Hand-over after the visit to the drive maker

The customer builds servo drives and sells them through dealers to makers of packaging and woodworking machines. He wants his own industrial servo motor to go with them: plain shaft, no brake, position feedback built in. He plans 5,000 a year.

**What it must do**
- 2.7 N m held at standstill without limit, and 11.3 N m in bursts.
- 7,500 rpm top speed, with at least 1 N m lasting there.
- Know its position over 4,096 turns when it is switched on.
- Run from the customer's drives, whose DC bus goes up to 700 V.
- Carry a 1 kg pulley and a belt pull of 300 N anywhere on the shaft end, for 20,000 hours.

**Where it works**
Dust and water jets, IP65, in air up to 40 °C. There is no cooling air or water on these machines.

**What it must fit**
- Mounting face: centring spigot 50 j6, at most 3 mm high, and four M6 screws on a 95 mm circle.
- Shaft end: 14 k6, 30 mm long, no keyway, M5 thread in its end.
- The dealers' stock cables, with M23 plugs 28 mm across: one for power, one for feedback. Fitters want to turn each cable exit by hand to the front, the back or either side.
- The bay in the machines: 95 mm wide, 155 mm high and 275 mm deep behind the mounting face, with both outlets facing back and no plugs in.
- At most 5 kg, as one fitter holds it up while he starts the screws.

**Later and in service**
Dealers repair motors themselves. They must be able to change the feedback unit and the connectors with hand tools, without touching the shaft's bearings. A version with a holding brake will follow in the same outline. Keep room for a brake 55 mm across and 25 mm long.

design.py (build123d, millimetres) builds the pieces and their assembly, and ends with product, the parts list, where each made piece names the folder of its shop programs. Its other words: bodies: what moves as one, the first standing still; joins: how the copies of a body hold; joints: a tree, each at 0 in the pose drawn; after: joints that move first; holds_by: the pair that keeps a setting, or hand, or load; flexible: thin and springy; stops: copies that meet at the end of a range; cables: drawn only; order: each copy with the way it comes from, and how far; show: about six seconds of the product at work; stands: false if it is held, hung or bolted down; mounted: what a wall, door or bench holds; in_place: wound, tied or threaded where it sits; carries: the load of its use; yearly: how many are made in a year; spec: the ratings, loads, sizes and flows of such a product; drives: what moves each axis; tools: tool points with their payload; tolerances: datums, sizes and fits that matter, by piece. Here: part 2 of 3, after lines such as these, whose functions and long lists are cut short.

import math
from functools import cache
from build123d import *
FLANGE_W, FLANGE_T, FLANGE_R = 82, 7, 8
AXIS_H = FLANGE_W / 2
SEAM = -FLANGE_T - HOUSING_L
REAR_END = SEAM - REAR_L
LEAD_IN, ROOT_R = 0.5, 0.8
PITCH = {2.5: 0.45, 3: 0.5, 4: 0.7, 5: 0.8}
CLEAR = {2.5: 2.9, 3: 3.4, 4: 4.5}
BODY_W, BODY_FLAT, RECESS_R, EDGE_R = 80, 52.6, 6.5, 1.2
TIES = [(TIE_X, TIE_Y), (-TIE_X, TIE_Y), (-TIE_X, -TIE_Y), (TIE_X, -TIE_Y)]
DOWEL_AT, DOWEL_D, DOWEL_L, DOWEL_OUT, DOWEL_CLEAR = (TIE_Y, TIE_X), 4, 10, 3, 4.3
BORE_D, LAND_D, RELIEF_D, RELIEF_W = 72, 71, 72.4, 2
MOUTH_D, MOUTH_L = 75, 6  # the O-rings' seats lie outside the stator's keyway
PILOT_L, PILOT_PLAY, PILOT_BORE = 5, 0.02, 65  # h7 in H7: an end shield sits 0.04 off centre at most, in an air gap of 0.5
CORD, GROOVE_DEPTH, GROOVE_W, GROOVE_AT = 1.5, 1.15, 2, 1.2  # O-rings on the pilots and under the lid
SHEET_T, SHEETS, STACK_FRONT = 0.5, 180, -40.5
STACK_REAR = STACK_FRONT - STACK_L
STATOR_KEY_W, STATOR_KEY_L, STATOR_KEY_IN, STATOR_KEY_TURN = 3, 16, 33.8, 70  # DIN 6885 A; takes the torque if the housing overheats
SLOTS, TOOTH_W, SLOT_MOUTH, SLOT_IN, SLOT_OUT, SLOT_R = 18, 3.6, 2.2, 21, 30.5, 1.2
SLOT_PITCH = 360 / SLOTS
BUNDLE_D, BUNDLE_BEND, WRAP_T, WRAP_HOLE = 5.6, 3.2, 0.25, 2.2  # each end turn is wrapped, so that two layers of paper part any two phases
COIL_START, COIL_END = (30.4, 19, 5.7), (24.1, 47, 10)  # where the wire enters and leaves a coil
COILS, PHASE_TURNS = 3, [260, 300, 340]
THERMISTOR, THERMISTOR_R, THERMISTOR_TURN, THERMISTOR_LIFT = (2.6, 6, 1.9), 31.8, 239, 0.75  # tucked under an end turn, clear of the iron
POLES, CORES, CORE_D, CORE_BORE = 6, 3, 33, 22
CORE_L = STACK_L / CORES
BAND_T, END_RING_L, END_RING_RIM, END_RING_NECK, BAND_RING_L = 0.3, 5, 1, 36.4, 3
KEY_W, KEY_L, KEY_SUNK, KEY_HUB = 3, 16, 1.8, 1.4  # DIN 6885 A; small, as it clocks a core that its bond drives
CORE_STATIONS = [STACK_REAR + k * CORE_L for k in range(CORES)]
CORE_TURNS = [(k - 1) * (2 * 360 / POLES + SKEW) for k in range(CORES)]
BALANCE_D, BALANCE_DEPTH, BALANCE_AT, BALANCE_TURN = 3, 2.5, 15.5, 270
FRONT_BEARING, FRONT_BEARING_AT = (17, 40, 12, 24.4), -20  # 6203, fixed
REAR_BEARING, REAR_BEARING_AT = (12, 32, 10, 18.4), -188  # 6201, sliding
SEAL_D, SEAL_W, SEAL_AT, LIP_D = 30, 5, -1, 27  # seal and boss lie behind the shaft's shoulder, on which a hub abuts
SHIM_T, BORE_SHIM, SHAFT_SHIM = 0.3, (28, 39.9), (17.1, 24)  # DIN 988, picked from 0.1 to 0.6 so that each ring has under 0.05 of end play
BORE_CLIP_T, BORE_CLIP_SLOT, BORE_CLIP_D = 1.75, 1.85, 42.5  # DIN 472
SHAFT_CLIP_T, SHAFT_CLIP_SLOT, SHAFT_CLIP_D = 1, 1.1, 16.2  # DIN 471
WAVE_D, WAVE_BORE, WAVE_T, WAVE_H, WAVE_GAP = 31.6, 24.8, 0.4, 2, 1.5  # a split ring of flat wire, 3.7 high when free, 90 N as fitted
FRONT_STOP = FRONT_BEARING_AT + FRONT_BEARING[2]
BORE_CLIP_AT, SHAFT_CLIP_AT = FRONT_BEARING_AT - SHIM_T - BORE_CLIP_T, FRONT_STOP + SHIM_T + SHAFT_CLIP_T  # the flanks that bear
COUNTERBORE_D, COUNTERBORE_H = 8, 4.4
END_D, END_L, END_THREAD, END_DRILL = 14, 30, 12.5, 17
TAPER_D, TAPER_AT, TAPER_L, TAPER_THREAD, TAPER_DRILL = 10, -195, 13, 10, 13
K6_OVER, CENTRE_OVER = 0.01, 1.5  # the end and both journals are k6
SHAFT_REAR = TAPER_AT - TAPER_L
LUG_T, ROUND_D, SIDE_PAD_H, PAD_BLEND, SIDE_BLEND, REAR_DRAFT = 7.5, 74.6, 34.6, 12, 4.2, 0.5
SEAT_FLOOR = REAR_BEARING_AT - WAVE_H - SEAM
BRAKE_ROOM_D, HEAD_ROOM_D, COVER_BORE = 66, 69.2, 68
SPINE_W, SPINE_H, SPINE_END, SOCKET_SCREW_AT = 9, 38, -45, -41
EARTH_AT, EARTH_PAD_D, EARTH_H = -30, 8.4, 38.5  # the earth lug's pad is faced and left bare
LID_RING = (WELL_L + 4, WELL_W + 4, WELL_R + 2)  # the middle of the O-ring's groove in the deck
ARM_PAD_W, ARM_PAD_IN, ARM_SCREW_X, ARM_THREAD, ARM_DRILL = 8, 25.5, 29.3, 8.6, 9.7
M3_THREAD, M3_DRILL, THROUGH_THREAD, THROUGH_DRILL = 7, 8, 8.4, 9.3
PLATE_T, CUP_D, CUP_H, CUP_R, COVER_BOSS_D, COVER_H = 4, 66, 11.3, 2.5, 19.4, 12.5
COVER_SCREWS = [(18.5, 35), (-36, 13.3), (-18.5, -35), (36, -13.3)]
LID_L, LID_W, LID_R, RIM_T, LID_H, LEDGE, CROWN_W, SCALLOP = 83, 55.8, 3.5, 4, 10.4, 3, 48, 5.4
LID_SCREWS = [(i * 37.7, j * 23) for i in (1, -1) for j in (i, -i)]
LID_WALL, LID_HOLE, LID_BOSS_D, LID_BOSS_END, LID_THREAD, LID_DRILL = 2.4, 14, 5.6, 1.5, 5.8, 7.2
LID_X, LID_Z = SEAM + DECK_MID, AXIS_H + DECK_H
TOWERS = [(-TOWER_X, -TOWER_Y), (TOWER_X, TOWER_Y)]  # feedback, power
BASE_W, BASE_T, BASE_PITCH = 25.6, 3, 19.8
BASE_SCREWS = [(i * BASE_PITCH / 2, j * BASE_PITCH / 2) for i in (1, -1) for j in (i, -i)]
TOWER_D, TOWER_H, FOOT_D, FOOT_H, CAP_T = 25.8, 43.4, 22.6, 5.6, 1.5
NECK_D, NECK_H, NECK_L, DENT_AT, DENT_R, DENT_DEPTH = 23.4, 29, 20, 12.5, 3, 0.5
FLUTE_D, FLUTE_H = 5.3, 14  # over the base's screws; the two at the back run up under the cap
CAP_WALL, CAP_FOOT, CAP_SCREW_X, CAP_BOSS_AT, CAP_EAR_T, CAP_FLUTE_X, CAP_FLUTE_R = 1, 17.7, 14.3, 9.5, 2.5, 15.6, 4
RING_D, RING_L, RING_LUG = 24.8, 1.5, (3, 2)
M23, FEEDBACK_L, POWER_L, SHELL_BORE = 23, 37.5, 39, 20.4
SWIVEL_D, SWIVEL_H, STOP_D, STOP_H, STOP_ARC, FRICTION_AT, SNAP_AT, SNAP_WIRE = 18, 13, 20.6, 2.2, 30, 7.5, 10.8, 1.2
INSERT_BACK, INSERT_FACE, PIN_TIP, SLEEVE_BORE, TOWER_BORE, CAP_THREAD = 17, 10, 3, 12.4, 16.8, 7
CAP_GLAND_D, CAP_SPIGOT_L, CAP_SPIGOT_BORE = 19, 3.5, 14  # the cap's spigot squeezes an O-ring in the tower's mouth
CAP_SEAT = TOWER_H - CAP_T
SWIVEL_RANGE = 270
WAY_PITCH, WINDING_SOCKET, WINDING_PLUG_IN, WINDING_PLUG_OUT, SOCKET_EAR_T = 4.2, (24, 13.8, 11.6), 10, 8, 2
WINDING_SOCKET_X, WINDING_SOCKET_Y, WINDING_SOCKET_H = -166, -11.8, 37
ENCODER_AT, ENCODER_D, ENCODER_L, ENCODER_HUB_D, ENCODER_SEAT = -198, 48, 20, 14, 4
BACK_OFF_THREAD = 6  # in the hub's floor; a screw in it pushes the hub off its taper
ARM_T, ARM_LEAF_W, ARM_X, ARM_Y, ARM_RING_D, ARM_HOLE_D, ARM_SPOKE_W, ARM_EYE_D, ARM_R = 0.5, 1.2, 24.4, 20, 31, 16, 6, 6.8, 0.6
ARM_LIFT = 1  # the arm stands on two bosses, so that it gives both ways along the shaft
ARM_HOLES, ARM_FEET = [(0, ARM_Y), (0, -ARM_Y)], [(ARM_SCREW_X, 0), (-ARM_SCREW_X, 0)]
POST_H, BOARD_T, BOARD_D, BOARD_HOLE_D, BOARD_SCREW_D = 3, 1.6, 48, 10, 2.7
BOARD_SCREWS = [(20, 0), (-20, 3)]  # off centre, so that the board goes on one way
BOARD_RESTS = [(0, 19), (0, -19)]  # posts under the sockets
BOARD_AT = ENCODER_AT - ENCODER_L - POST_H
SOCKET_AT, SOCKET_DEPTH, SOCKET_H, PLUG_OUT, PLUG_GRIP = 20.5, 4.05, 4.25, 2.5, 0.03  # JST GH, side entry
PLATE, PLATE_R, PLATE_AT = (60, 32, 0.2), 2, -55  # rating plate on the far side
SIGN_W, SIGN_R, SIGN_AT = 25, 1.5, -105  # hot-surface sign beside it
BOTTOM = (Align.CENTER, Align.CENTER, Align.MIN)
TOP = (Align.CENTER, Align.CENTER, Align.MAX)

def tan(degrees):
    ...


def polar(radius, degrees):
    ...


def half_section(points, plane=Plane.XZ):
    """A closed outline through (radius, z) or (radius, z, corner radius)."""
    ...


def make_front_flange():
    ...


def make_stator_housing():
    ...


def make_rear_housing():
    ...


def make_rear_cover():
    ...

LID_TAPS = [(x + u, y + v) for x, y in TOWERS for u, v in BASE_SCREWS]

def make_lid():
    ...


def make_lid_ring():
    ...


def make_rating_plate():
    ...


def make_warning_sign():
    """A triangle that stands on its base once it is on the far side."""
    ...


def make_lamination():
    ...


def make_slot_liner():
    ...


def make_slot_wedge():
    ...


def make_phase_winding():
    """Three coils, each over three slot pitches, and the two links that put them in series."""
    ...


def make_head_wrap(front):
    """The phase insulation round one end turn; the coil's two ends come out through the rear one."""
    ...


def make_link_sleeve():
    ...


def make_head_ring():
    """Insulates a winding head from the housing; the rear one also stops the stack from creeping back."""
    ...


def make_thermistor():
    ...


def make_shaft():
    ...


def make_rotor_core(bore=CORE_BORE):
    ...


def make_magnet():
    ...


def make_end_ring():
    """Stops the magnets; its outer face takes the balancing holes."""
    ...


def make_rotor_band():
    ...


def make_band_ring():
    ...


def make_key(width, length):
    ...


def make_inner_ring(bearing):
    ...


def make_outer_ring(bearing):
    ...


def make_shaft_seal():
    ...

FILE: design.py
def make_wave_washer():
    wave = (WAVE_H - WAVE_T) / 2
    rims = [Edge.make_spline([(*polar(d / 2, a), wave + wave * math.cos(math.radians(3 * a))) for a in range(0, 360, 10)], periodic=True) for d in (WAVE_BORE, WAVE_D)]
    with BuildPart() as washer:
        extrude(Face.make_surface_from_curves(*rims), amount=WAVE_T, dir=(0, 0, 1))
        Box(WAVE_D, WAVE_GAP, 3 * WAVE_H, align=(Align.MAX, Align.CENTER, Align.CENTER), mode=Mode.SUBTRACT)
    return washer.part


def make_bore_circlip():
    r = BORE_CLIP_D / 2
    with BuildPart() as clip:
        with BuildSketch():
            Circle(r)
            with Locations((0, -0.8)):
                Circle(r - 3.1, mode=Mode.SUBTRACT)
            with Locations((6, 2.9 - r), (-6, 2.9 - r)):
                RectangleRounded(5, 8, 1)
            Circle(r, mode=Mode.INTERSECT)
            Rectangle(7, r + 1, align=(Align.CENTER, Align.MAX), mode=Mode.SUBTRACT)
            with Locations((6, 4.4 - r), (-6, 4.4 - r)):
                Circle(1.25, mode=Mode.SUBTRACT)
        extrude(amount=BORE_CLIP_T)
    return clip.part


def make_shaft_circlip():
    r = SHAFT_CLIP_D / 2
    with BuildPart() as clip:
        with BuildSketch():
            with Locations((0, 0.46)):
                Circle(r + 1.84)
            with Locations((0, -r - 1)):
                Rectangle(10.1, 6)
            Circle(r + 3.8, mode=Mode.INTERSECT)
            Circle(r, mode=Mode.SUBTRACT)
            Rectangle(3.3, 2 * r, align=(Align.CENTER, Align.MAX), mode=Mode.SUBTRACT)
            with Locations((3.35, -r - 1.5), (-3.35, -r - 1.5)):
                Circle(0.85, mode=Mode.SUBTRACT)
        extrude(amount=SHAFT_CLIP_T)
    return clip.part


def make_shim(bore, outside):
    with BuildPart() as shim:
        Cylinder(outside / 2, SHIM_T, align=BOTTOM)
        Hole(bore / 2)
    return shim.part


def make_o_ring(bore):
    with BuildPart() as ring:
        Torus((bore + CORD) / 2, CORD / 2)
    return ring.part


def screw_shank(d, length):
    return [(d / 2, 0), (d / 2, 0.12 * d - length), (0.38 * d, -length), (0, -length)]


@cache
def make_pan_screw(d, length):
    """ISO 7045."""
    head, high = {2.5: (5, 2.1), 3: (5.6, 2.4), 4: (8, 3.1)}[d]
    with BuildPart() as screw:
        revolve(half_section([(0, high), (head / 2, high, 0.55 * high), (head / 2, 0), *screw_shank(d, length)]), Axis.Z)
        for plane in (Plane.XZ, Plane.YZ):
            extrude(half_section([(-0.5 * d, high), (-0.15 * d, 0.3 * high), (0.15 * d, 0.3 * high), (0.5 * d, high)], plane), 0.11 * d, both=True, mode=Mode.SUBTRACT)
    return screw.part


@cache
def make_cap_screw():
    """ISO 4762 M4 x 12."""
    with BuildPart() as screw:
        revolve(half_section([(0, 4), (3.15, 4), (3.5, 3.6), (3.5, 0), *screw_shank(4, 12)]), Axis.Z)
        with BuildSketch(Plane.XY.offset(4)):
            RegularPolygon(1.5, 6, major_radius=False)
        extrude(amount=-2.2, mode=Mode.SUBTRACT)
    return screw.part


WASHER_D, WASHER_T = {3: 6.2, 4: 7.6}, {3: 0.8, 4: 0.9}  # DIN 127 B
LUG_PALM, LUG_L, LUG_TUBE = 1.6, 14, 4.2


def make_lock_washer(d):
    r = WASHER_D[d] / 2
    with BuildPart() as washer:
        Cylinder(r, WASHER_T[d], align=BOTTOM)
        Hole((d + 0.1) / 2)
        with Locations(Location((r, 0, WASHER_T[d] / 2), (30, 0, 0))):
            Box(r + 0.5, 0.25, 3, mode=Mode.SUBTRACT)
    return washer.part


def make_dowel():
    with BuildPart() as dowel:
        Cylinder(DOWEL_D / 2, DOWEL_L, align=BOTTOM)
        chamfer(dowel.edges().filter_by(GeomType.CIRCLE), 0.4)
    return dowel.part


def make_earth_lug():
    with BuildPart() as lug:
        with BuildSketch():
            Circle(4)
            Rectangle(4.1, 8, align=(Align.MIN, Align.CENTER))
            Circle(2.15, mode=Mode.SUBTRACT)
        extrude(amount=LUG_PALM)
        for x, w, h, r in ((4, 8, LUG_PALM, 0.3), (LUG_L / 2, LUG_TUBE, LUG_TUBE, 2.08)):
            with BuildSketch(Plane.YZ.offset(x)):
                with Locations((0, h / 2)):
                    RectangleRounded(w, h, r)
        loft()
        with Locations(Location((LUG_L / 2, 0, LUG_TUBE / 2), (0, 90, 0))):
            Cylinder(LUG_TUBE / 2, LUG_L / 2, align=BOTTOM)
            Cylinder(1.3, LUG_L / 2, align=BOTTOM, mode=Mode.SUBTRACT)
    return lug.part


# ---------------------------------------------------------------- encoder and board
def make_encoder_body():
    r, hub = ENCODER_D / 2, ENCODER_HUB_D / 2 + 0.05
    with BuildPart() as body:
        revolve(half_section([(hub, 0), (r - 1, 0), (r, -1), (r, -ENCODER_L, 0.5), (hub, -ENCODER_L), (hub, -14), (r - 2, -14), (r - 2, -9), (hub, -9)]), Axis.Z)
        with Locations(*[(*at, -ENCODER_L) for at in BOARD_SCREWS + BOARD_RESTS]):
            Cylinder(2.6, POST_H, align=TOP)
        with Locations(*[(*at, -ENCODER_L - POST_H) for at in BOARD_SCREWS]):
            Cylinder(2.5 / 2, 8, align=BOTTOM, mode=Mode.SUBTRACT)
        with Locations(*[(*at, ARM_LIFT) for at in ARM_HOLES]):
            Cylinder(2.8, ARM_LIFT, align=TOP)
            Cylinder(3 / 2, M3_THREAD, align=TOP, mode=Mode.SUBTRACT)
    return body.part


def make_encoder_hub():
    """The hollow taper hub with the code disc."""
    r, mouth, floor = ENCODER_HUB_D / 2, TAPER_AT - ENCODER_AT - 1, SHAFT_REAR - ENCODER_AT - 1
    seat = floor + 1 - ENCODER_SEAT
    with BuildPart() as hub:
        revolve(half_section([(TAPER_D / 2 + 0.3, mouth), (r, mouth), (r, -11), (r + 13, -11), (r + 13, -12), (r, -12), (r, -ENCODER_L), (4, -ENCODER_L), (4, seat), (BACK_OFF_THREAD / 2, seat), (BACK_OFF_THREAD / 2, floor),
                              (TAPER_D / 2 - (TAPER_L + 1) / 20, floor), (TAPER_D / 2 - 1.4 / 20, mouth - 0.4)]), Axis.Z)
    return hub.part


def arm_plan():
    """A frame of four leaves on a stiff cross: the encoder hangs in the middle of two, the feet in the middle of the others."""
    with BuildSketch() as plan:
        for side in (1, -1):
            Rectangle(2 * math.hypot(ARM_X, ARM_Y), ARM_SPOKE_W, rotation=side * math.degrees(math.atan2(ARM_Y, ARM_X)))
        Rectangle(2 * ARM_X, 2 * ARM_Y, mode=Mode.INTERSECT)
        Circle(ARM_RING_D / 2)
        with GridLocations(2 * ARM_X, 0, 2, 1):
            Rectangle(ARM_LEAF_W, 2 * ARM_Y + ARM_LEAF_W)
        with GridLocations(0, 2 * ARM_Y, 1, 2):
            Rectangle(2 * ARM_X + ARM_LEAF_W, ARM_LEAF_W)
        with Locations(*ARM_HOLES):
            Circle(ARM_EYE_D / 2)
        with PolarLocations(ARM_X, 2):
            Rectangle(ARM_SCREW_X - ARM_X, ARM_PAD_W, align=(Align.MIN, Align.CENTER))
        with Locations(*ARM_FEET):
            Circle(ARM_PAD_W / 2)
        fillet([v for v in plan.vertices() if abs(v.X) < ARM_SCREW_X - 1], ARM_R)
        Circle(ARM_HOLE_D / 2, mode=Mode.SUBTRACT)
        for d, places in ((3, ARM_HOLES), (4, ARM_FEET)):
            with Locations(*places):
                Circle(CLEAR[d] / 2, mode=Mode.SUBTRACT)
    return plan.sketch


def make_torque_arm():
    """Torque pulls along the leaves, 3900 N m/rad, so the encoder rings at 1850 Hz; run-out and end play only bend them."""
    with BuildPart() as arm:
        extrude(arm_plan(), ARM_T)
    return arm.part


def make_feedback_board():
    with BuildPart() as board:
        with BuildSketch():
            Circle(BOARD_D / 2)
            Circle(BOARD_HOLE_D / 2, mode=Mode.SUBTRACT)
            with Locations(*[(-x, y) for x, y in BOARD_SCREWS]):
                Circle(BOARD_SCREW_D / 2, mode=Mode.SUBTRACT)
        extrude(amount=BOARD_T)
    return board.part


def plug_shape(ways, over):
    """The keyed section of a plug, with its mouth toward +y."""
    with BuildSketch(Plane.XZ) as shape:
        with Locations((0, 1.9)):
            Rectangle(1.25 * ways + 1.25 + over, 2.4 + over)
        with Locations((0, 3.2)):
            Rectangle(4 + over, 1 + over)
    return shape.sketch


def make_socket(ways):
    with BuildPart() as socket:
        Box(1.25 * ways + 3.25, SOCKET_DEPTH, SOCKET_H, align=(Align.CENTER, Align.MAX, Align.MIN))
        extrude(plug_shape(ways, 0), 3.2, mode=Mode.SUBTRACT)
    return socket.part


def make_plug(ways):
    with BuildPart() as plug:
        extrude(plug_shape(ways, PLUG_GRIP), 3.2)
        Box(1.25 * ways + 1.25, PLUG_OUT, SOCKET_H - 0.4, align=(Align.CENTER, Align.MIN, Align.MIN))
    return plug.part


def winding_plug_shape(over):
    """The section of the winding's plug, keyed by a cut corner."""
    w, h = WINDING_SOCKET[1] / 2 - 1 + over / 2, WINDING_SOCKET[2] / 2 - 1.4 + over / 2
    return half_section([(-w, -h), (w - 1.5, -h), (w, 1.5 - h), (w, h), (-w, h)], Plane.YZ.offset(-WINDING_SOCKET[0]))


def make_winding_socket():
    """Its mouth faces the rear, and its flange is screwed to the spine."""
    with BuildPart() as socket:
        Box(*WINDING_SOCKET, align=(Align.MAX, Align.CENTER, Align.CENTER))
        with BuildSketch(Plane.XY.offset(SPINE_H - WINDING_SOCKET_H)):
            with Locations((SEAM + SOCKET_SCREW_AT - WINDING_SOCKET_X, -WINDING_SOCKET_Y)):
                Circle(3.5)
                Rectangle(7, -WINDING_SOCKET_Y, align=(Align.CENTER, Align.MAX))
                Circle(CLEAR[3] / 2, mode=Mode.SUBTRACT)
        extrude(amount=SOCKET_EAR_T)
        extrude(winding_plug_shape(0), WINDING_PLUG_IN, dir=(1, 0, 0), mode=Mode.SUBTRACT)
    return socket.part


def make_winding_plug():
    length, width, height = WINDING_SOCKET
    with BuildPart() as plug:
        extrude(winding_plug_shape(PLUG_GRIP), WINDING_PLUG_IN, dir=(1, 0, 0))
        with Locations((-length, 0, 0)):
            Box(WINDING_PLUG_OUT, width, height - 2, align=(Align.MAX, Align.CENTER, Align.CENTER))
    return plug.part


# ---------------------------------------------------------------- connectors
NECK = Plane(origin=(0, 0, NECK_H), x_dir=(0, -1, 0), z_dir=(-1, 0, 0))
FEEDBACK_PINS = [polar(6.3, 40 * k + 10) for k in range(9)] + [polar(2.4, 120 * k + 90) for k in range(3)]
POWER_PINS = [(-4.5, 1), (0, 4.8), (4.5, 1), (0, -0.5)]  # U, V, W and earth
SENSE_PINS = [(-2, -5.8), (2, -5.8), (-5.2, -3.8), (5.2, -3.8)]  # thermistor and the unused brake pair


def stop_block(inner, outer, high, middle, arc):
    return half_section([(inner, BASE_T), (outer, BASE_T), (outer, BASE_T + high), (inner, BASE_T + high)], Plane.XZ.rotated((0, 0, middle - arc / 2)))


@cache
def make_connector_base():
    r = SWIVEL_D / 2 - 0.04
    with BuildPart() as base:
        with BuildSketch():
            RectangleRounded(BASE_W, BASE_W, 2.6)
            with Locations(*BASE_SCREWS):
                Circle(CLEAR[2.5] / 2, mode=Mode.SUBTRACT)
        extrude(amount=BASE_T)
        with Locations((1.5, BASE_W / 2 + 0.2, 0)):
            Box(5.5, 3, FOOT_H - 0.2, align=BOTTOM)
        with Locations((1.5, BASE_W / 2 + 1, 0)):
            Box(5.5, 1.4, 7.2, align=BOTTOM)
        Cylinder(r, SWIVEL_H, align=BOTTOM)
        revolve(stop_block(r - 0.5, STOP_D / 2 - 0.1, STOP_H - 0.2, 45, STOP_ARC), Axis.Z, STOP_ARC)
        Hole(LID_HOLE / 2)
        floor, low, high = SWIVEL_D / 2 - GROOVE_DEPTH, FRICTION_AT - GROOVE_W / 2, FRICTION_AT + GROOVE_W / 2
        revolve(half_section([(floor, low), (r, low), (r, high), (floor, high)]), Axis.Z, mode=Mode.SUBTRACT)
        low, high = SNAP_AT - SNAP_WIRE / 2, SNAP_AT + SNAP_WIRE / 2
        revolve(half_section([(r - SNAP_WIRE, low), (r, low), (r, high), (r - SNAP_WIRE, high)]), Axis.Z, mode=Mode.SUBTRACT)
        revolve(half_section([(r - LEAD_IN, SWIVEL_H), (r, SWIVEL_H - LEAD_IN), (r, SWIVEL_H)]), Axis.Z, mode=Mode.SUBTRACT)
        revolve(half_section([(8.25, 0), (8.25 + GROOVE_W, 0), (8.25 + GROOVE_W, GROOVE_DEPTH), (8.25, GROOVE_DEPTH)]), Axis.Z, mode=Mode.SUBTRACT)
    return base.part


@cache
def make_lead_sleeve():
    """Lines the base and the lid's hole, so that no lead touches metal."""
    r, bore, low = LID_HOLE / 2, SLEEVE_BORE / 2, -LID_WALL - 1.5
    with BuildPart() as sleeve:
        revolve(half_section([(bore, low, 0.3), (r - 0.2, low), (r - 0.2, 0), (r, 0.5), (r, SWIVEL_H), (r + 1, SWIVEL_H), (r + 1, SWIVEL_H + 0.8), (bore, SWIVEL_H + 0.8, 0.6)]), Axis.Z)
    return sleeve.part


def cap_side(gap):
    """The cap seen from the side: a top, a back, and a tongue down each flank."""
    top, tip, foot = 39.6 - gap, 11.2 - 6 * gap, CAP_FOOT - gap
    return half_section([(-15, top), (-6.8 - gap, top, 2.5), (-3.8 - gap, 19), (-3.6 - gap, tip), (2.8 + gap, tip), (2.8 + gap, FLUTE_H - gap), (9, foot), (15, foot), (15, 45), (-15, 45)])


@cache
def under_cap():
    """The part of the tower that the cap slides over."""
    with BuildPart() as core:
        with BuildSketch():
            Circle(TOWER_D / 2 - CAP_WALL)
            with Locations((CAP_FLUTE_X, 0)):
                Circle(CAP_FLUTE_R + CAP_WALL, mode=Mode.SUBTRACT)
        extrude(amount=CAP_SEAT)
    return core.part


def cap_boss(height):
    with BuildSketch(Plane.XY.offset(height)) as plan:
        with Locations((CAP_SCREW_X + 2.8, 0)):
            RectangleRounded(6, 6, 2, align=(Align.MAX, Align.CENTER))
    return plan.sketch


@cache
def make_connector_elbow():
    r = TOWER_D / 2
    with BuildPart() as rebate:
        extrude(cap_side(0.2), 15, both=True)
        add(under_cap(), mode=Mode.SUBTRACT)
    with BuildPart() as elbow:
        revolve(half_section([(0, BASE_T), (FOOT_D / 2, BASE_T), (FOOT_D / 2, FOOT_H), (r - 0.6, FOOT_H), (r, FOOT_H + 1), (r, TOWER_H), (0, TOWER_H)]), Axis.Z)
        add(rebate.part, mode=Mode.SUBTRACT)
        for x, y in BASE_SCREWS:
            with Locations((x, y)):
                Cylinder(FLUTE_D / 2, TOWER_H if x > 0 else FLUTE_H, align=BOTTOM, mode=Mode.SUBTRACT)
        with BuildSketch(NECK.offset(5)):
            Circle(NECK_D / 2)
        extrude(amount=NECK_L - 5)
        with Locations(*[(-DENT_AT, side * (NECK_D / 2 + DENT_R - DENT_DEPTH), NECK_H) for side in (1, -1)]):  # the crimps that hold the shell
            Sphere(DENT_R, mode=Mode.SUBTRACT)
        # The web under the neck, and the boss on the back
        with BuildSketch(Plane.XY.offset(7.6)):
            with Locations((-12, 0)):
                RectangleRounded(12, 4.5, 1)
                RectangleRounded(5, 14, 2)
        extrude(amount=NECK_H - 7.6 - 5)
        extrude(cap_boss(CAP_BOSS_AT), CAP_FOOT - CAP_BOSS_AT)
        with Locations((CAP_SCREW_X, 0, CAP_FOOT)):
            Cylinder(2.5 / 2, CAP_THREAD, align=TOP, mode=Mode.SUBTRACT)
        revolve(half_section([(0, 0), (SWIVEL_D / 2, 0), (SWIVEL_D / 2, SWIVEL_H + 1), (TOWER_BORE / 2, SWIVEL_H + 2), (TOWER_BORE / 2, TOWER_H), (0, TOWER_H)]), Axis.Z, mode=Mode.SUBTRACT)
        with Locations((0, 0, CAP_SEAT)):
            Cylinder(CAP_GLAND_D / 2, GROOVE_W, align=TOP, mode=Mode.SUBTRACT)
        revolve(stop_block(5, STOP_D / 2, STOP_H, 0, STOP_ARC + SWIVEL_RANGE), Axis.Z, STOP_ARC + SWIVEL_RANGE, mode=Mode.SUBTRACT)
        with Locations((0, 0, SNAP_AT)):
            Torus(SWIVEL_D / 2 - 0.1, SNAP_WIRE / 2 + 0.02, mode=Mode.SUBTRACT)
        with BuildSketch(NECK):
            Circle(SHELL_BORE / 2 - 1)
        extrude(amount=NECK_L, mode=Mode.SUBTRACT)
    return elbow.part


@cache
def make_connector_cap():
    r = TOWER_D / 2
    with BuildPart() as cap:
        revolve(half_section([(0, TOWER_H), (r, TOWER_H, 1.1), (r, 9), (0, 9)]), Axis.Z)
        extrude(cap_side(0), 15, both=True, mode=Mode.INTERSECT)
        # The ear for its screw, and the flute above it for the driver
        extrude(cap_boss(CAP_FOOT), CAP_EAR_T)
        with Locations((CAP_FLUTE_X, 0, CAP_FOOT + CAP_EAR_T)):
            Cylinder(CAP_FLUTE_R, TOWER_H, align=BOTTOM, mode=Mode.SUBTRACT)
        with Locations((CAP_SCREW_X, 0)):
            Hole(CLEAR[2.5] / 2)
        add(under_cap(), mode=Mode.SUBTRACT)
        with BuildSketch(NECK):
            Circle(NECK_D / 2 + 0.1)
        extrude(amount=NECK_L, mode=Mode.SUBTRACT)
        # The spigot for its O-ring
        inner, outer, tip = CAP_SPIGOT_BORE / 2, CAP_GLAND_D / 2 - GROOVE_DEPTH, CAP_SEAT - CAP_SPIGOT_L
        revolve(half_section([(inner, CAP_SEAT), (outer, CAP_SEAT), (outer, tip + 2 * LEAD_IN), (outer - LEAD_IN, tip), (inner, tip)]), Axis.Z)
    return cap.part


def make_neck_ring():
    """The ring with an index lug behind the power receptacle's shell."""
    with BuildPart() as ring:
        with BuildSketch():
            Circle(RING_D / 2)
            with Locations((0, RING_D / 2)):
                RectangleRounded(*RING_LUG, 0.4)
            Circle(NECK_D / 2, mode=Mode.SUBTRACT)
        extrude(amount=RING_L)
    return ring.part


def make_snap_ring():
    with BuildPart() as ring:
        Torus(SWIVEL_D / 2 - 0.1, SNAP_WIRE / 2, major_angle=325)
    return ring.part


def make_connector_shell(length, collar):
    """The plated mouth, M23 x 1, from the end of the neck."""
    r, end, big = M23 / 2, length - NECK_L, 13
    crests = [p for k in range(8) for p in ((r, end - 1.2 - k), (r - 0.45, end - 1.6 - k), (r, end - 2 - k))]
    rings = [(r, collar + 5.6), (r + 0.8, collar + 5.2), (r + 0.8, collar + 4.4), (r + 0.2, collar + 4.3), (r + 0.2, collar + 3.9), (big - 0.3, collar + 3.7), (big - 0.3, collar + 2.7), (r + 0.3, collar + 2.6),
             (r + 0.3, collar + 2.1), (big - 0.2, collar + 1.9), (big - 0.2, collar + 0.2), (NECK_D / 2, collar)]
    with BuildPart() as shell:
        revolve(half_section([(SHELL_BORE / 2 - 1, 0), (SHELL_BORE / 2 - 1, end - INSERT_FACE), (SHELL_BORE / 2, end - INSERT_FACE), (SHELL_BORE / 2, end), (r - 0.6, end), (r, end - 0.6), *crests, *rings,
                              *([(NECK_D / 2, 0)] if collar else [])]), Axis.Z)
        with Locations((0, SHELL_BORE / 2, end - INSERT_FACE)):
            Box(1.6, 1.6, INSERT_FACE - 2, align=BOTTOM)  # the key
    return shell.part


def make_contact_insert(length, pins, shroud):
    r, face = SHELL_BORE / 2, length - NECK_L - INSERT_FACE
    with BuildPart() as insert:
        with Locations((0, 0, INSERT_BACK - NECK_L)):
            Cylinder(r - 1, face + NECK_L - INSERT_BACK, align=BOTTOM)
        if shroud:
            mouth = face + INSERT_FACE
            revolve(half_section([(r - 1.8, face), (r, face), (r, mouth), (r + 0.5, mouth), (r + 0.5, mouth + 1, 0.4), (r - 1.8, mouth + 1)]), Axis.Z)
            with Locations((0, r, face)):
                Box(1.8, 1.8, INSERT_FACE - 1.9, align=BOTTOM, mode=Mode.SUBTRACT)
        for d, places in pins:
            with Locations(*places):
                Hole(d / 2)
    return insert.part


def make_contact(length, d):
    with BuildPart() as pin:
        revolve(half_section([(0, INSERT_BACK - NECK_L), (d / 2, INSERT_BACK - NECK_L), (d / 2, length - NECK_L - PIN_TIP, 0.45 * d), (0, length - NECK_L - PIN_TIP)]), Axis.Z)
    return pin.part


# ---------------------------------------------------------------- places
def station(x, turn=0, at=(0, 0), back=False):
    """On the motor's axis at x, or beside it; back: facing the rear."""
    return Plane.YZ.offset(x).location * Pos(0, AXIS_H) * Rot(0, 0, turn) * Pos(*at) * Rot(0, 180 * back, 0)


def on_lid(x, y, z):
    return Pos(LID_X + x, y, LID_Z + z)


FEEDBACK, POWER = [on_lid(*at, LID_H) for at in TOWERS]
MOUTH = NECK.offset(NECK_L).location
BOARD = station(BOARD_AT, back=True)
SOCKETS = [BOARD * Rot(0, 0, turn) * Pos(0, SOCKET_AT, BOARD_T) for turn in (0, 180)]
EARTH = Pos(SEAM + EARTH_AT, 0, AXIS_H + EARTH_H)
WINDING = Pos(WINDING_SOCKET_X, WINDING_SOCKET_Y, AXIS_H + WINDING_SOCKET_H)
COIL_TURNS = [[turn + k * 360 / COILS for k in range(COILS)] for turn in PHASE_TURNS]
MAGNET_TURNS = [turn + pole * 360 / POLES for turn in CORE_TURNS for pole in range(POLES)]
RING_AT = GROOVE_AT + GROOVE_W / 2

if __name__ == "__main__":
    lamination, liner, wedge, winding = make_lamination(), make_slot_liner(), make_slot_wedge(), make_phase_winding()
    core, magnet, end_ring, band_ring, head_ring = make_rotor_core(), make_magnet(), make_end_ring(), make_band_ring(), make_head_ring()
    front_wrap, rear_wrap, link_sleeve, rotor_key = make_head_wrap(True), make_head_wrap(False), make_link_sleeve(), make_key(KEY_W, KEY_L)
    housing_ring, dowel, washer = make_o_ring(MOUTH_D - 2.5), make_dowel(), make_lock_washer(3)
    base_ring, swivel_ring, cap_ring, snap_ring = make_o_ring(17), make_o_ring(SWIVEL_D - 2.5), make_o_ring(CAP_GLAND_D - 2.5), make_snap_ring()
    signal_pin, power_pin, sense_pin = make_contact(FEEDBACK_L, 1), make_contact(POWER_L, 2), make_contact(POWER_L, 1)
    assembly = Compound(children=[
        station(SEAM) * make_stator_housing(),  # Stator housing-1
        station(0) * make_front_flange(),  # Front flange-1
        station(SEAM) * make_rear_housing(),  # Rear housing-1
        station(REAR_END) * make_rear_cover(),  # Rear cover-1
        on_lid(0, 0, 0) * make_lid(),  # Lid-1
        on_lid(0, 0, -GROOVE_DEPTH / 2) * make_lid_ring(),  # Lid O-ring-1
        Pos(PLATE_AT, BODY_W / 2, AXIS_H) * Rot(-90, 0, 0) * make_rating_plate(),  # Rating plate-1
        Pos(SIGN_AT, BODY_W / 2, AXIS_H) * Rot(-90, 0, 0) * make_warning_sign(),  # Warning sign-1
        *[station(STACK_FRONT - SHEET_T * (k + 1)) * lamination for k in range(SHEETS)],  # Lamination
        *[station(STACK_REAR, k * SLOT_PITCH) * liner for k in range(SLOTS)],  # Slot liner
        *[station(STACK_REAR, k * SLOT_PITCH) * wedge for k in range(SLOTS)],  # Slot wedge
        *[station(STACK_REAR, turn) * winding for turn in PHASE_TURNS],  # Phase winding
        *[station(STACK_REAR, turn) * front_wrap for turns in COIL_TURNS for turn in turns],  # Front head wrap
        *[station(STACK_REAR, turn) * rear_wrap for turns in COIL_TURNS for turn in turns],  # Rear head wrap
        *[station(STACK_REAR, turn) * link_sleeve for turns in COIL_TURNS for turn in turns[:-1]],  # Link sleeve
        station(STACK_REAR - THERMISTOR_LIFT, THERMISTOR_TURN, (THERMISTOR_R, 0)) * make_thermistor(),  # Thermistor-1
        *[place * head_ring for place in (station(STACK_FRONT), station(STACK_REAR, back=True))],  # Head ring
        station(STACK_FRONT - RELIEF_W - STATOR_KEY_L / 2, STATOR_KEY_TURN, (STATOR_KEY_IN, 0)) * Rot(0, 90, 0) * make_key(STATOR_KEY_W, STATOR_KEY_L),  # Stator key-1
        station(0) * make_shaft(),  # Shaft-1
        *[station(x + CORE_L / 2, turn, (CORE_BORE / 2 - KEY_SUNK, 0)) * Rot(0, 90, 0) * rotor_key for x, turn in zip(CORE_STATIONS, CORE_TURNS)],  # Rotor key
        *[station(x, turn) * core for x, turn in zip(CORE_STATIONS, CORE_TURNS)],  # Rotor core
        *[station(CORE_STATIONS[k // POLES] + CORE_L / 2, turn) * magnet for k, turn in enumerate(MAGNET_TURNS)],  # Magnet
        *[place * end_ring for place in (station(STACK_FRONT, BALANCE_TURN), station(STACK_REAR, BALANCE_TURN, back=True))],  # End ring
        station(STACK_REAR) * make_rotor_band(),  # Rotor band-1
        *[place * Pos(0, 0, END_RING_L - BAND_RING_L) * band_ring for place in (station(STACK_FRONT), station(STACK_REAR, back=True))],  # Band ring
        station(FRONT_BEARING_AT) * make_inner_ring(FRONT_BEARING),  # Front bearing inner ring-1
        station(FRONT_BEARING_AT) * make_outer_ring(FRONT_BEARING),  # Front bearing outer ring-1
        station(REAR_BEARING_AT) * make_inner_ring(REAR_BEARING),  # Rear bearing inner ring-1
        station(REAR_BEARING_AT) * make_outer_ring(REAR_BEARING),  # Rear bearing outer ring-1
        station(FRONT_BEARING_AT - SHIM_T) * make_shim(*BORE_SHIM),  # Bore shim-1
        station(BORE_CLIP_AT) * make_bore_circlip(),  # Bore circlip-1
        station(FRONT_STOP) * make_shim(*SHAFT_SHIM),  # Shaft shim-1
        station(SHAFT_CLIP_AT - SHAFT_CLIP_T) * make_shaft_circlip(),  # Shaft circlip-1
        station(SEAM + SEAT_FLOOR) * make_wave_washer(),  # Wave washer-1
        station(SEAL_AT, back=True) * make_shaft_seal(),  # Shaft seal-1
        *[station(x) * housing_ring for x in (-FLANGE_T - RING_AT, SEAM + RING_AT)],  # Housing O-ring
        station(REAR_END + RING_AT) * make_o_ring(COVER_BORE - 2.5),  # Cover O-ring-1
        *[station(x, at=DOWEL_AT) * dowel for x in (DOWEL_OUT - FLANGE_T - DOWEL_L, SEAM - DOWEL_OUT)],  # Dowel
        *[station(-COUNTERBORE_H, at=at) * make_cap_screw() for at in TIES],  # Flange screw, thread lock
        *[station(SEAM - LUG_T, at=at, back=True) * make_pan_screw(4, 16) for at in TIES],  # Housing screw, thread lock
        *[station(REAR_END - PLATE_T, at=at, back=True) * make_pan_screw(3, 10) for at in COVER_SCREWS],  # Cover screw, thread lock
        *[on_lid(*at, RIM_T) * washer for at in LID_SCREWS],  # Lid washer
        *[on_lid(*at, RIM_T + WASHER_T[3]) * make_pan_screw(3, 10) for at in LID_SCREWS],  # Lid screw
        EARTH * make_earth_lug(),  # Earth lug-1
        EARTH * Pos(0, 0, LUG_PALM) * make_lock_washer(4),  # Earth washer-1
        EARTH * Pos(0, 0, LUG_PALM + WASHER_T[4]) * make_pan_screw(4, 8),  # Earth screw-1
        WINDING * make_winding_socket(),  # Winding socket-1

        WINDING * make_winding_plug(),  # Winding plug-1
        Pos(SEAM + SOCKET_SCREW_AT, 0, AXIS_H + SPINE_H + SOCKET_EAR_T) * make_pan_screw(3, 6),  # Socket screw, thread lock-1
        station(ENCODER_AT) * make_encoder_body(),  # Encoder body-1
        station(ENCODER_AT) * make_encoder_hub(),  # Encoder hub-1
        station(SHAFT_REAR - ENCODER_SEAT, back=True) * make_cap_screw(),  # Encoder screw, thread lock-1
        station(ENCODER_AT + ARM_LIFT) * make_torque_arm(),  # Torque arm-1
        *[station(ENCODER_AT + ARM_LIFT + ARM_T, at=at) * make_pan_screw(3, 6) for at in ARM_HOLES],  # Arm screw, thread lock
        *[station(ENCODER_AT + ARM_LIFT, at=at, back=True) * make_pan_screw(4, 8) for at in ARM_FEET],  # Foot screw, thread lock
        BOARD * make_feedback_board(),  # Feedback board-1
        *[station(BOARD_AT - BOARD_T, at=at, back=True) * make_pan_screw(2.5, 8) for at in BOARD_SCREWS],  # Board screw, thread lock
        SOCKETS[0] * make_socket(10),  # Cable socket-1
        SOCKETS[0] * make_plug(10),  # Cable plug-1
        SOCKETS[1] * make_socket(8),  # Encoder socket-1
        SOCKETS[1] * make_plug(8),  # Encoder plug-1
        FEEDBACK * make_connector_base(),  # Feedback base-1
        FEEDBACK * make_lead_sleeve(),  # Feedback sleeve-1
        FEEDBACK * make_connector_elbow(),  # Feedback elbow-1
        FEEDBACK * make_connector_cap(),  # Feedback cap-1
        FEEDBACK * MOUTH * make_connector_shell(FEEDBACK_L, 0),  # Feedback shell-1
        FEEDBACK * MOUTH * make_contact_insert(FEEDBACK_L, [(1, FEEDBACK_PINS)], False),  # Feedback insert-1
        *[FEEDBACK * MOUTH * Pos(*at) * signal_pin for at in FEEDBACK_PINS],  # Feedback contact
        POWER * Rot(0, 0, 180) * make_connector_base(),  # Power base-1
        POWER * make_lead_sleeve(),  # Power sleeve-1
        POWER * make_connector_elbow(),  # Power elbow-1
        POWER * make_connector_cap(),  # Power cap-1
        POWER * MOUTH * make_connector_shell(POWER_L, RING_L),  # Power shell-1
        POWER * MOUTH * make_neck_ring(),  # Power ring-1
        POWER * MOUTH * make_contact_insert(POWER_L, [(2, POWER_PINS), (1, SENSE_PINS)], True),  # Power insert-1
        *[POWER * MOUTH * Pos(*at) * power_pin for at in POWER_PINS],  # Power contact
        *[POWER * MOUTH * Pos(*at) * sense_pin for at in SENSE_PINS],  # Sensor contact
        *[tower * Pos(0, 0, GROOVE_DEPTH / 2) * base_ring for tower in (FEEDBACK, POWER)],  # Base O-ring
        *[tower * Pos(0, 0, FRICTION_AT) * swivel_ring for tower in (FEEDBACK, POWER)],  # Friction O-ring
        *[tower * Pos(0, 0, CAP_SEAT - GROOVE_W / 2) * cap_ring for tower in (FEEDBACK, POWER)],  # Cap O-ring
        *[tower * Pos(0, 0, SNAP_AT) * snap_ring for tower in (FEEDBACK, POWER)],  # Elbow snap ring
        *[on_lid(*at, LID_H + BASE_T) * make_pan_screw(2.5, 8) for at in LID_TAPS],  # Connector screw, thread lock
        *[tower * Pos(CAP_SCREW_X, 0, CAP_FOOT + CAP_EAR_T) * make_pan_screw(2.5, 8) for tower in (FEEDBACK, POWER)],  # Cap screw, thread lock
    ])


# ---------------------------------------------------------------- leads
def spot(x, radius, angle):
    y, z = polar(radius, angle)
    return x, y, AXIS_H + z


def lead(d, finish, corners, swivel=None):
    """A lead through corners, bent to a little over three diameters; above its base it turns with the connector."""
    corners = [Vector(c) for c in corners]
    ways = [(b - a).normalized() for a, b in zip(corners, corners[1:])]
    points = [(corners[0], ways[0])]
    for corner, before, after in zip(corners[1:], ways, ways[1:]):
        angle = before.get_angle(after)
        reach, radius = 3.15 * d * tan(angle / 2), 3.15 * d
        middle = corner + (after - before).normalized() * (math.hypot(reach, radius) - radius)
        points += [(corner - before * reach, before), (middle, (before + after).normalized()), (corner + after * reach, after)]
    points.append((corners[-1], ways[-1]))
    through = [[swivel if swivel and p.Z > LID_Z + LID_H + SWIVEL_H else "frame", list(p), list(way)] for p, way in points]
    return {"d": d, "finish": finish, "through": through}


def to_contact(tower, pin, height):
    """From that height above the axis up the tower, and back along the neck into a contact."""
    (x, y, z), (u, v) = tower.position, pin
    return [(x + 0.85 * v, y - u, AXIS_H + height), (x + 0.85 * v, y - u, z + NECK_H + v), (x - INSERT_BACK, y - u, z + NECK_H + v)]


PLUG_X, PLUG_R, LUG_H, LUG_END = BOARD_AT - BOARD_T - 1.9, SOCKET_AT + PLUG_OUT, EARTH_H + LUG_TUBE / 2, SEAM + EARTH_AT + LUG_L
WINDING_PLUG_X = WINDING_SOCKET_X - WINDING_SOCKET[0] - WINDING_PLUG_OUT
PHASE_WAYS, SENSE_WAYS, EARTH_WAY = [(-1, -1), (0, 1), (1, 1)], [(0, -1), (1, -1)], (-1, 1)  # column and row in the winding's plug
PHASE_FINISHES, EARTH_FINISH = ["black plastic", "brown plastic", "grey plastic"], "#9cc22e plastic"
LOOP_R, LOOP_X, LOOP_PITCH = 23.6, -159.4, 2.2  # the winding's leads lie half way round the guard tube: slack for fitting the rear housing


def way_at(x, way):
    column, row = way
    return x, WINDING_SOCKET_Y + column * WAY_PITCH, AXIS_H + WINDING_SOCKET_H + row * WAY_PITCH / 2


def round_guard(x, start, way):
    """From that angle round the guard tube to its top, up through the near window and back into the socket."""
    first, last = start + 40, 360 + 111 - 8 * way[0]
    steps = math.ceil((last - first) / 36)
    return [*[spot(x, LOOP_R, first + (last - first) * k / steps) for k in range(steps + 1)], way_at(x, way), way_at(WINDING_SOCKET_X, way)]


def phase_lead(k):
    (r, a, h), x = COIL_START, LOOP_X + LOOP_PITCH * k
    a += PHASE_TURNS[k]
    return lead(2, PHASE_FINISHES[k], [spot(STACK_REAR - h - BUNDLE_D / 2, r, a), spot(x, r, a), *round_guard(x, a, PHASE_WAYS[k])])


def star_link(k, side):
    r, a, h = COIL_END
    ends = [a + COIL_TURNS[k][-1], a + COIL_TURNS[1][-1] + side]
    top = STACK_REAR - h - BUNDLE_D / 2
    return lead(1.4, "white silicone", [spot(top, r, ends[0]), spot(top - 5.5, r, ends[0]), spot(top - 5.5, r, ends[1]), spot(top, r, ends[1])])


def sensor_lead(k):
    angle, r, x, back = THERMISTOR_TURN + 19 - 1.8 * k, THERMISTOR_R + 0.5 - k, STACK_REAR - THERMISTOR_LIFT - 0.7, LOOP_X - 1.9 - k
    start = [spot(x, r, THERMISTOR_TURN + 5), spot(x, r + 0.6, angle), spot(STACK_REAR - 7, r + 0.6, angle), spot(SEAM, 30, angle), spot(back, 30, angle)]
    return lead(0.8, "white plastic", [*start, *round_guard(back, angle, SENSE_WAYS[k])])


def pigtail(d, finish, way, pin, reach, rise=0):
    """From the winding's plug in a loop to a contact: slack for the swivel, and to lift the lid by 50."""
    x, y, z = way_at(WINDING_PLUG_X, way)
    up = to_contact(POWER, pin, z + rise - AXIS_H)
    return lead(d, finish, [(x, y, z), (x - reach, y, z + rise), (x - reach, *up[0][1:]), *up], "power elbow")


def earth_lead():
    x, y, z = LUG_END + 6.7, *way_at(0, EARTH_WAY)[1:]
    return lead(2.1, EARTH_FINISH, [(LUG_END - 4, 0, AXIS_H + LUG_H), (x, 0, AXIS_H + LUG_H), (x, y, z), (WINDING_SOCKET_X, y, z)])


def copies(name, count):
    return [f"{name}-{k + 1}" for k in range(count)]


def put(names, way, travel):
    return {"put": [names] if isinstance(names, str) else names, "from": list(way), "travel": travel}


def outward(angle):
    return 0, *polar(1, angle)


def female(d, start, end):
    return {"male": False, "d": d, "pitch": PITCH[d], "from": list(start), "to": list(end)}


def connector(name, contacts):
    """A receptacle's elbow with what sits in its neck."""
    return [f"{name} {part}-1" for part in ("elbow", "shell", "insert")] + contacts


FORE, AFT, UP, FAR = (1, 0, 0), (-1, 0, 0), (0, 0, 1), (0, 1, 0)
BLACK, PAPER = "#363433 paint", "#e6d9b0 plastic"
SHEET_NAMES, MAGNETS = copies("Lamination", SHEETS), copies("Magnet", POLES * CORES)
FEEDBACK_PARTS = connector("Feedback", copies("Feedback contact", len(FEEDBACK_PINS)))
POWER_PARTS = connector("Power", ["Power ring-1"] + copies("Power contact", len(POWER_PINS)) + copies("Sensor contact", len(SENSE_PINS)))
FEEDBACK_UNIT = "M23 rotatable angled receptacle kit, 12 pins, 160 V 7 A, IP67"
POWER_UNIT = "M23 rotatable angled receptacle kit, 4 + 4 pins, earth pin bonded to the body, 630 V 30 A, IP67"
ENCODER_UNIT = "optical absolute multiturn encoder, 4096 turns, sine/cosine and serial data, 5 V 0.4 W, 12000 rpm, 115 C, hollow taper hub with M6 back-off thread"
BEARING_GRADE = "2RS C3, FKM seals, polyurea grease to 160 C, 12000 rpm"
GENERAL, K6, J6 = "ISO 2768-mK", [0.001 - K6_OVER, 0.012 - K6_OVER], [-0.005, 0.011]
FRONT_JOURNAL, REAR_JOURNAL = [[(bearing[0] + K6_OVER) / 2, 0, at + bearing[2] / 2] for bearing, at in ((FRONT_BEARING, FRONT_BEARING_AT), (REAR_BEARING, REAR_BEARING_AT))]
LID_SEAT = [0, LID_RING[1] / 2, 0]
CAST = {"material": "aluminium A380", "finish": BLACK}


def pilot_fits(bore, root, way, play=PILOT_PLAY, size="h7"):
    """The limits of a pilot, and of its O-ring's groove."""
    return [{"at": [(bore - play) / 2, 0, root + way * (PILOT_L - 1)], "size": size}, {"at": [bore / 2 - GROOVE_DEPTH, 0, root + way * RING_AT], "size": "h9", "ra": 1.6}]


def receptacle(name, unit, insert):
    return {f"{name} base": {"bought": unit, "material": "zinc", "finish": BLACK, "grams": 13},
            f"{name} sleeve": {"bought": unit, "material": "PA6-GF30 V0", "finish": "white plastic", "grams": 0.8},
            f"{name} elbow": {"bought": unit, "material": "zinc", "finish": BLACK, "grams": 38,
                              "threads": [female(2.5, (CAP_SCREW_X, 0, CAP_FOOT), (CAP_SCREW_X, 0, CAP_FOOT - CAP_THREAD))]},
            f"{name} cap": {"bought": unit, "material": "zinc", "finish": BLACK, "grams": 12},
            f"{name} shell": {"bought": unit, "material": "zinc", "finish": "#b59d72 yellow passivated zinc", "grams": 16},
            f"{name} insert": {"bought": unit, "material": "PA6-GF30 V0", "finish": insert, "grams": 4}}


product = {
    "name": "AC servo motor, 82 mm flange, 2.7 N m, 7500 rpm",
    "yearly": 5000,
    "pieces": {
        "Stator housing": {"folder": "stator_housing", "material": "aluminium 6063-T6", "finish": BLACK},
        "Front flange": {"folder": "front_flange", **CAST},
        "Rear housing": {"folder": "rear_housing", **CAST},
        "Rear cover": {"folder": "rear_cover", **CAST},
        "Lid": {"folder": "lid", **CAST},
        "Rating plate": {"folder": "rating_plate", "material": "PET", "finish": "#b8babd plastic"},
        "Lamination": {"folder": "lamination", "material": "electrical steel M400-50A", "finish": "steel"},
        "Head ring": {"folder": "head_ring", "material": "PPS-GF40", "finish": "#8a6f4d plastic"},
        "Shaft": {"folder": "shaft", "material": "steel C45", "finish": "bright steel"},
        "Rotor core": {"folder": "rotor_core", "material": "sintered steel", "finish": "steel"},
        "End ring": {"folder": "end_ring", "material": "stainless steel 303", "finish": "stainless steel"},
        "Band ring": {"folder": "band_ring", "material": "stainless steel 304", "finish": "stainless steel"},
        "Torque arm": {"folder": "torque_arm", "material": "stainless spring steel 301", "finish": "stainless steel"},
        "Feedback board": {"folder": "feedback_board", "material": "FR4", "finish": "green"},
        "Slot liner": {"bought": "aramid paper slot liner 0.25, class H", "material": "aramid paper", "finish": PAPER, "grams": 0.5},
        "Slot wedge": {"bought": "aramid paper slot wedge 0.3, formed to a U, class H", "material": "aramid paper", "finish": PAPER, "grams": 0.2},
        **{f"{end} head wrap": {"bought": "aramid paper tape, half lapped to 0.25, class H", "material": "aramid paper", "finish": PAPER, "grams": 0.2} for end in ("Front", "Rear")},
        "Link sleeve": {"bought": "varnished glass sleeving 0.8 x 1.6, 4 kV, class H", "material": "glass fibre", "finish": "white plastic", "grams": 0.1},
        "Phase winding": {"bought": "enamelled copper magnet wire 0.8, grade 2 for inverters, class H, 3 x 32 turns, impregnated", "material": "copper", "finish": "copper", "grams": 128},
        "Thermistor": {"bought": "winding thermistor in an aramid shrink cap, 155 C", "material": "aramid paper", "finish": "white plastic", "grams": 0.3},
        "Stator key": {"bought": "parallel key DIN6885 A 3 x 3 x 16, steel C45", "material": "steel C45", "finish": "bright steel", "grams": 1.1},
        "Magnet": {"bought": "NdFeB arc magnet N30UH, 15 x 2.7 x 29.8, nickel plated", "material": "NdFeB", "finish": "nickel", "grams": 9.4},
        "Rotor band": {"bought": "glass fibre banding tape in epoxy, 0.3", "material": "glass fibre", "finish": "#cdbf7a plastic", "grams": 6.5},
        "Rotor key": {"bought": "parallel key DIN6885 A 3 x 3 x 16, steel C45", "material": "steel C45", "finish": "bright steel", "grams": 1.1},
        "Front bearing inner ring": {"bought": f"ball bearing 6203 {BEARING_GRADE}", "material": "bearing steel 100Cr6", "finish": "bright steel"},
        "Front bearing outer ring": {"bought": f"ball bearing 6203 {BEARING_GRADE}", "material": "bearing steel 100Cr6", "finish": "bright steel"},
        "Rear bearing inner ring": {"bought": f"ball bearing 6201 {BEARING_GRADE}", "material": "bearing steel 100Cr6", "finish": "bright steel"},
        "Rear bearing outer ring": {"bought": f"ball bearing 6201 {BEARING_GRADE}", "material": "bearing steel 100Cr6", "finish": "bright steel"},
        "Bore circlip": {"bought": "bore circlip DIN 472 40 x 1.75, groove 42.5 x 1.85", "material": "spring steel", "finish": "blackened spring steel", "grams": 5, "flexible": True},
        "Shaft circlip": {"bought": "shaft circlip DIN 471 17 x 1, groove 16.2 x 1.1", "material": "spring steel", "finish": "blackened spring steel", "grams": 0.8, "flexible": True},
        "Bore shim": {"bought": "shim ring 28 x 40 x 0.3, steel, DIN 988", "material": "steel strip, cold rolled", "finish": "steel", "grams": 1.5},
        "Shaft shim": {"bought": "shim ring 17 x 24 x 0.3, steel, DIN 988", "material": "steel strip, cold rolled", "finish": "steel", "grams": 0.5},
        "Wave washer": {"bought": "split wave spring washer for bearing 6201, 31.6 x 24.8 x 0.4, 3.7 free, 53 N/mm, 90 N", "material": "spring steel", "finish": "bright steel", "grams": 0.9, "flexible": True},
        "Shaft seal": {"bought": "rotary shaft seal 17 x 30 x 5, type A, FKM", "material": "rubber FKM", "finish": "#5a3a2c rubber", "grams": 5.3},
        "Housing O-ring": {"bought": "ORING 72.5x1.5", "material": "rubber FKM"},
        "Cover O-ring": {"bought": "ORING 65.5x1.5", "material": "rubber FKM"},
        "Lid O-ring": {"bought": "O-ring 71 x 1.5, FKM, as it lies in its groove", "material": "rubber FKM", "finish": "black rubber", "grams": 0.7},
        "Base O-ring": {"bought": "ORING 17x1.5", "material": "rubber FKM"},
        "Friction O-ring": {"bought": "ORING 15.5x1.5", "material": "rubber FKM"},
        "Cap O-ring": {"bought": "ORING 16.5x1.5", "material": "rubber FKM"},
        "Elbow snap ring": {"bought": "round wire snap ring DIN 7993 B 18 x 1.2", "material": "spring steel", "finish": "bright steel", "grams": 0.4, "flexible": True},
        "Dowel": {"bought": "ISO2338 4x10"},
        "Warning sign": {"bought": "self-adhesive hot-surface sign, ISO 7010 W017, 25 mm, PET, for 100 C", "material": "PET", "finish": "#f2c200 plastic", "grams": 0.1},
        "Flange screw, thread lock": {"bought": "ISO4762 M4x12", "finish": "zinc steel"},
        "Housing screw, thread lock": {"bought": "ISO7045 M4x16", "finish": BLACK},
        "Cover screw, thread lock": {"bought": "ISO7045 M3x10", "finish": BLACK},
        "Lid screw": {"bought": "ISO7045 M3x10", "finish": BLACK},
        "Lid washer": {"bought": "spring lock washer M3, DIN 127 B, 3.1 x 6.2 x 0.8", "material": "zinc steel", "finish": BLACK, "grams": 0.1},
        "Connector screw, thread lock": {"bought": "ISO7045 M2.5x8", "finish": BLACK},
        "Cap screw, thread lock": {"bought": "ISO7045 M2.5x8", "finish": BLACK},
        "Board screw, thread lock": {"bought": "ISO7045 M2.5x8", "finish": "zinc steel"},
        "Arm screw, thread lock": {"bought": "ISO7045 M3x6", "finish": "zinc steel"},
        "Foot screw, thread lock": {"bought": "ISO7045 M4x8", "finish": "zinc steel"},
        "Socket screw, thread lock": {"bought": "ISO7045 M3x6", "finish": "zinc steel"},
        "Encoder screw, thread lock": {"bought": "ISO4762 M4x12", "finish": "zinc steel"},
        "Earth screw": {"bought": "ISO7045 M4x8", "finish": "zinc steel"},
        "Earth washer": {"bought": "spring lock washer M4, DIN 127 B, 4.1 x 7.6 x 0.9", "material": "zinc steel", "finish": "zinc steel", "grams": 0.2},
        "Earth lug": {"bought": "bare ring terminal 2.5 mm2, M4", "material": "copper, tinned", "finish": "tin", "grams": 1.2},
        "Encoder body": {"bought": ENCODER_UNIT, "material": "aluminium", "finish": "aluminium", "grams": 85,
                         "threads": [female(3, (*at, ARM_LIFT), (*at, ARM_LIFT - M3_THREAD)) for at in ARM_HOLES] + [female(2.5, (*at, -ENCODER_L - POST_H), (*at, 8 - ENCODER_L - POST_H)) for at in BOARD_SCREWS]},
        "Encoder hub": {"bought": ENCODER_UNIT, "material": "stainless steel", "finish": "stainless steel", "grams": 20},
        "Winding socket": {"bought": "keyed wire-to-wire socket with screw flange, 6 ways at 4.2, 600 V 13 A, 125 C", "material": "PA6-GF30 V0", "finish": "#e8e0c8 plastic", "grams": 4.5},
        "Winding plug": {"bought": "keyed latching wire-to-wire plug, 6 ways at 4.2, 600 V 13 A, 125 C", "material": "PA6-GF30 V0", "finish": "white plastic", "grams": 3},
        "Cable socket": {"bought": "JST GH side-entry header SM10B-GHS-TB, 10 ways, 1 A", "material": "PA6-GF30 V0", "finish": "#e8e0c8 plastic", "grams": 0.4},
        "Cable plug": {"bought": "JST GH latching plug GHR-10V-S, 10 ways, 1 A", "material": "PBT-GF30 V0", "finish": "white plastic", "grams": 0.3},
        "Encoder socket": {"bought": "JST GH side-entry header SM08B-GHS-TB, 8 ways, 1 A", "material": "PA6-GF30 V0", "finish": "#e8e0c8 plastic", "grams": 0.3},
        "Encoder plug": {"bought": "JST GH latching plug GHR-08V-S, 8 ways, 1 A", "material": "PBT-GF30 V0", "finish": "white plastic", "grams": 0.3},
        **receptacle("Feedback", FEEDBACK_UNIT, "#2e2018 plastic"),
        **receptacle("Power", POWER_UNIT, "#3f8fd0 plastic"),
        "Power ring": {"bought": POWER_UNIT, "material": "zinc", "finish": BLACK, "grams": 0.6},
        "Feedback contact": {"bought": FEEDBACK_UNIT, "material": "brass", "finish": "gold", "grams": 0.15},
        "Power contact": {"bought": POWER_UNIT, "material": "brass", "finish": "gold", "grams": 0.6},
        "Sensor contact": {"bought": POWER_UNIT, "material": "brass", "finish": "gold", "grams": 0.15},
    },
    "bodies": {
        "frame": ["Stator housing-1"],
        "rotor": ["Shaft-1", *copies("Rotor key", CORES), *copies("Rotor core", CORES), *MAGNETS, *copies("End ring", 2), "Rotor band-1", *copies("Band ring", 2), "Front bearing inner ring-1",
                  "Rear bearing inner ring-1", "Shaft shim-1", "Shaft circlip-1", "Encoder hub-1", "Encoder screw, thread lock-1"],
        "feedback elbow": FEEDBACK_PARTS + ["Cap O-ring-1", "Feedback cap-1", "Cap screw, thread lock-1"],
        "power elbow": POWER_PARTS + ["Cap O-ring-2", "Power cap-1", "Cap screw, thread lock-2"],
    },
    "joins": [
        *[[a, b, "weld"] for a, b in zip(SHEET_NAMES, SHEET_NAMES[1:])],
        *[[sheet, "Stator housing-1", "press"] for sheet in SHEET_NAMES[round(RELIEF_W / SHEET_T):]],  # the warmed housing is shrunk on
        # The impregnating resin bonds liners, wedges, coils, wraps, sleeves, thermistor, head rings and key; each is listed with only some of the pieces that it sticks to
        *[[name, SHEET_NAMES[0], "glue"] for name in copies("Slot liner", SLOTS)],
        *[[f"Slot liner-{k + 1}", other, "glue"] for k in range(SLOTS) for other in (f"Slot wedge-{k + 1}", f"Phase winding-{(1 - k) % 3 + 1}")],
        *[[f"{part}-{k + 1}", f"Phase winding-{k // each + 1}", "glue"] for part, each in (("Front head wrap", COILS), ("Rear head wrap", COILS), ("Link sleeve", COILS - 1)) for k in range(3 * each)],
        ["Thermistor-1", "Rear head wrap-9", "glue"],
        ["Head ring-1", SHEET_NAMES[0], "glue"],
        ["Head ring-2", SHEET_NAMES[-1], "glue"],
        ["Stator key-1", SHEET_NAMES[20], "glue"],
        *[[name, "Shaft-1", "glue"] for name in copies("Rotor core", CORES) + copies("End ring", 2)],  # retaining compound
        *[[f"{end} bearing inner ring-1", "Shaft-1", "press"] for end in ("Front", "Rear")],
        *[[name, f"Rotor core-{k // POLES + 1}", "glue"] for k, name in enumerate(MAGNETS)],
        ["Rotor band-1", "Magnet-1", "glue"],  # its epoxy sticks to every magnet and both end rings
        *[[name, "Rotor band-1", "glue"] for name in copies("Band ring", 2)],
        ["Shaft seal-1", "Front flange-1", "press"],
        *[[name, "Stator housing-1", "press"] for name in copies("Dowel", 2)],
        ["Rating plate-1", "Stator housing-1", "glue"],
        ["Warning sign-1", "Stator housing-1", "glue"],
        *[[f"{name} socket-1", "Feedback board-1", "solder"] for name in ("Cable", "Encoder")],
        *[[f"{name} plug-1", f"{name} socket-1", "press"] for name in ("Cable", "Encoder", "Winding")],  # each has a latch as well
    ],
    "joints": [
        {"name": "shaft", "type": "hinge", "on": "frame", "moves": "rotor", "at": [0, 0, AXIS_H], "axis": FORE},
        {"name": "power swivel", "type": "hinge", "on": "frame", "moves": "power elbow", "at": list(POWER.position), "axis": UP, "range": [-SWIVEL_RANGE, 0],
         "holds_by": ["Friction O-ring-2", "Power elbow-1"]},
        {"name": "feedback swivel", "type": "hinge", "on": "frame", "moves": "feedback elbow", "at": list(FEEDBACK.position), "axis": UP, "range": [-90, SWIVEL_RANGE - 90],
         "after": {"power swivel": -90}, "holds_by": ["Friction O-ring-1", "Feedback elbow-1"]},
    ],
    "stops": [*[{"joint": "power swivel", "at": end, "between": ["Power elbow-1", "Power base-1"]} for end in (-SWIVEL_RANGE, 0)],
              *[{"joint": "feedback swivel", "at": end, "between": ["Feedback elbow-1", "Feedback base-1"]} for end in (-90, SWIVEL_RANGE - 90)]],
    # 2.7 N m is the lasting torque at standstill: 106 W in the copper, which housing and mounting plate shed at 2.1 W/K. It falls with speed, as iron and friction
    # take up to 100 W of what can be shed, to about 1.3 N m at 7500 rpm; the thermistor trips the drive beyond that.
    # The torque arises between all three phases and the eighteen magnets under the band
    "drives": [{"joint": "shaft", "by": ["Phase winding-1", "Rotor band-1"], "rated": 2.7, "peak": 11.3, "speed": 7500 * 6, "brake": False}],
    "tools": [{"on": "Shaft-1", "at": [END_L, 0, AXIS_H], "payload_kg": 1}],  # a pulley or coupling
    "carries": [{"on": ["Shaft-1"], "newtons": 300}],  # a belt's pull
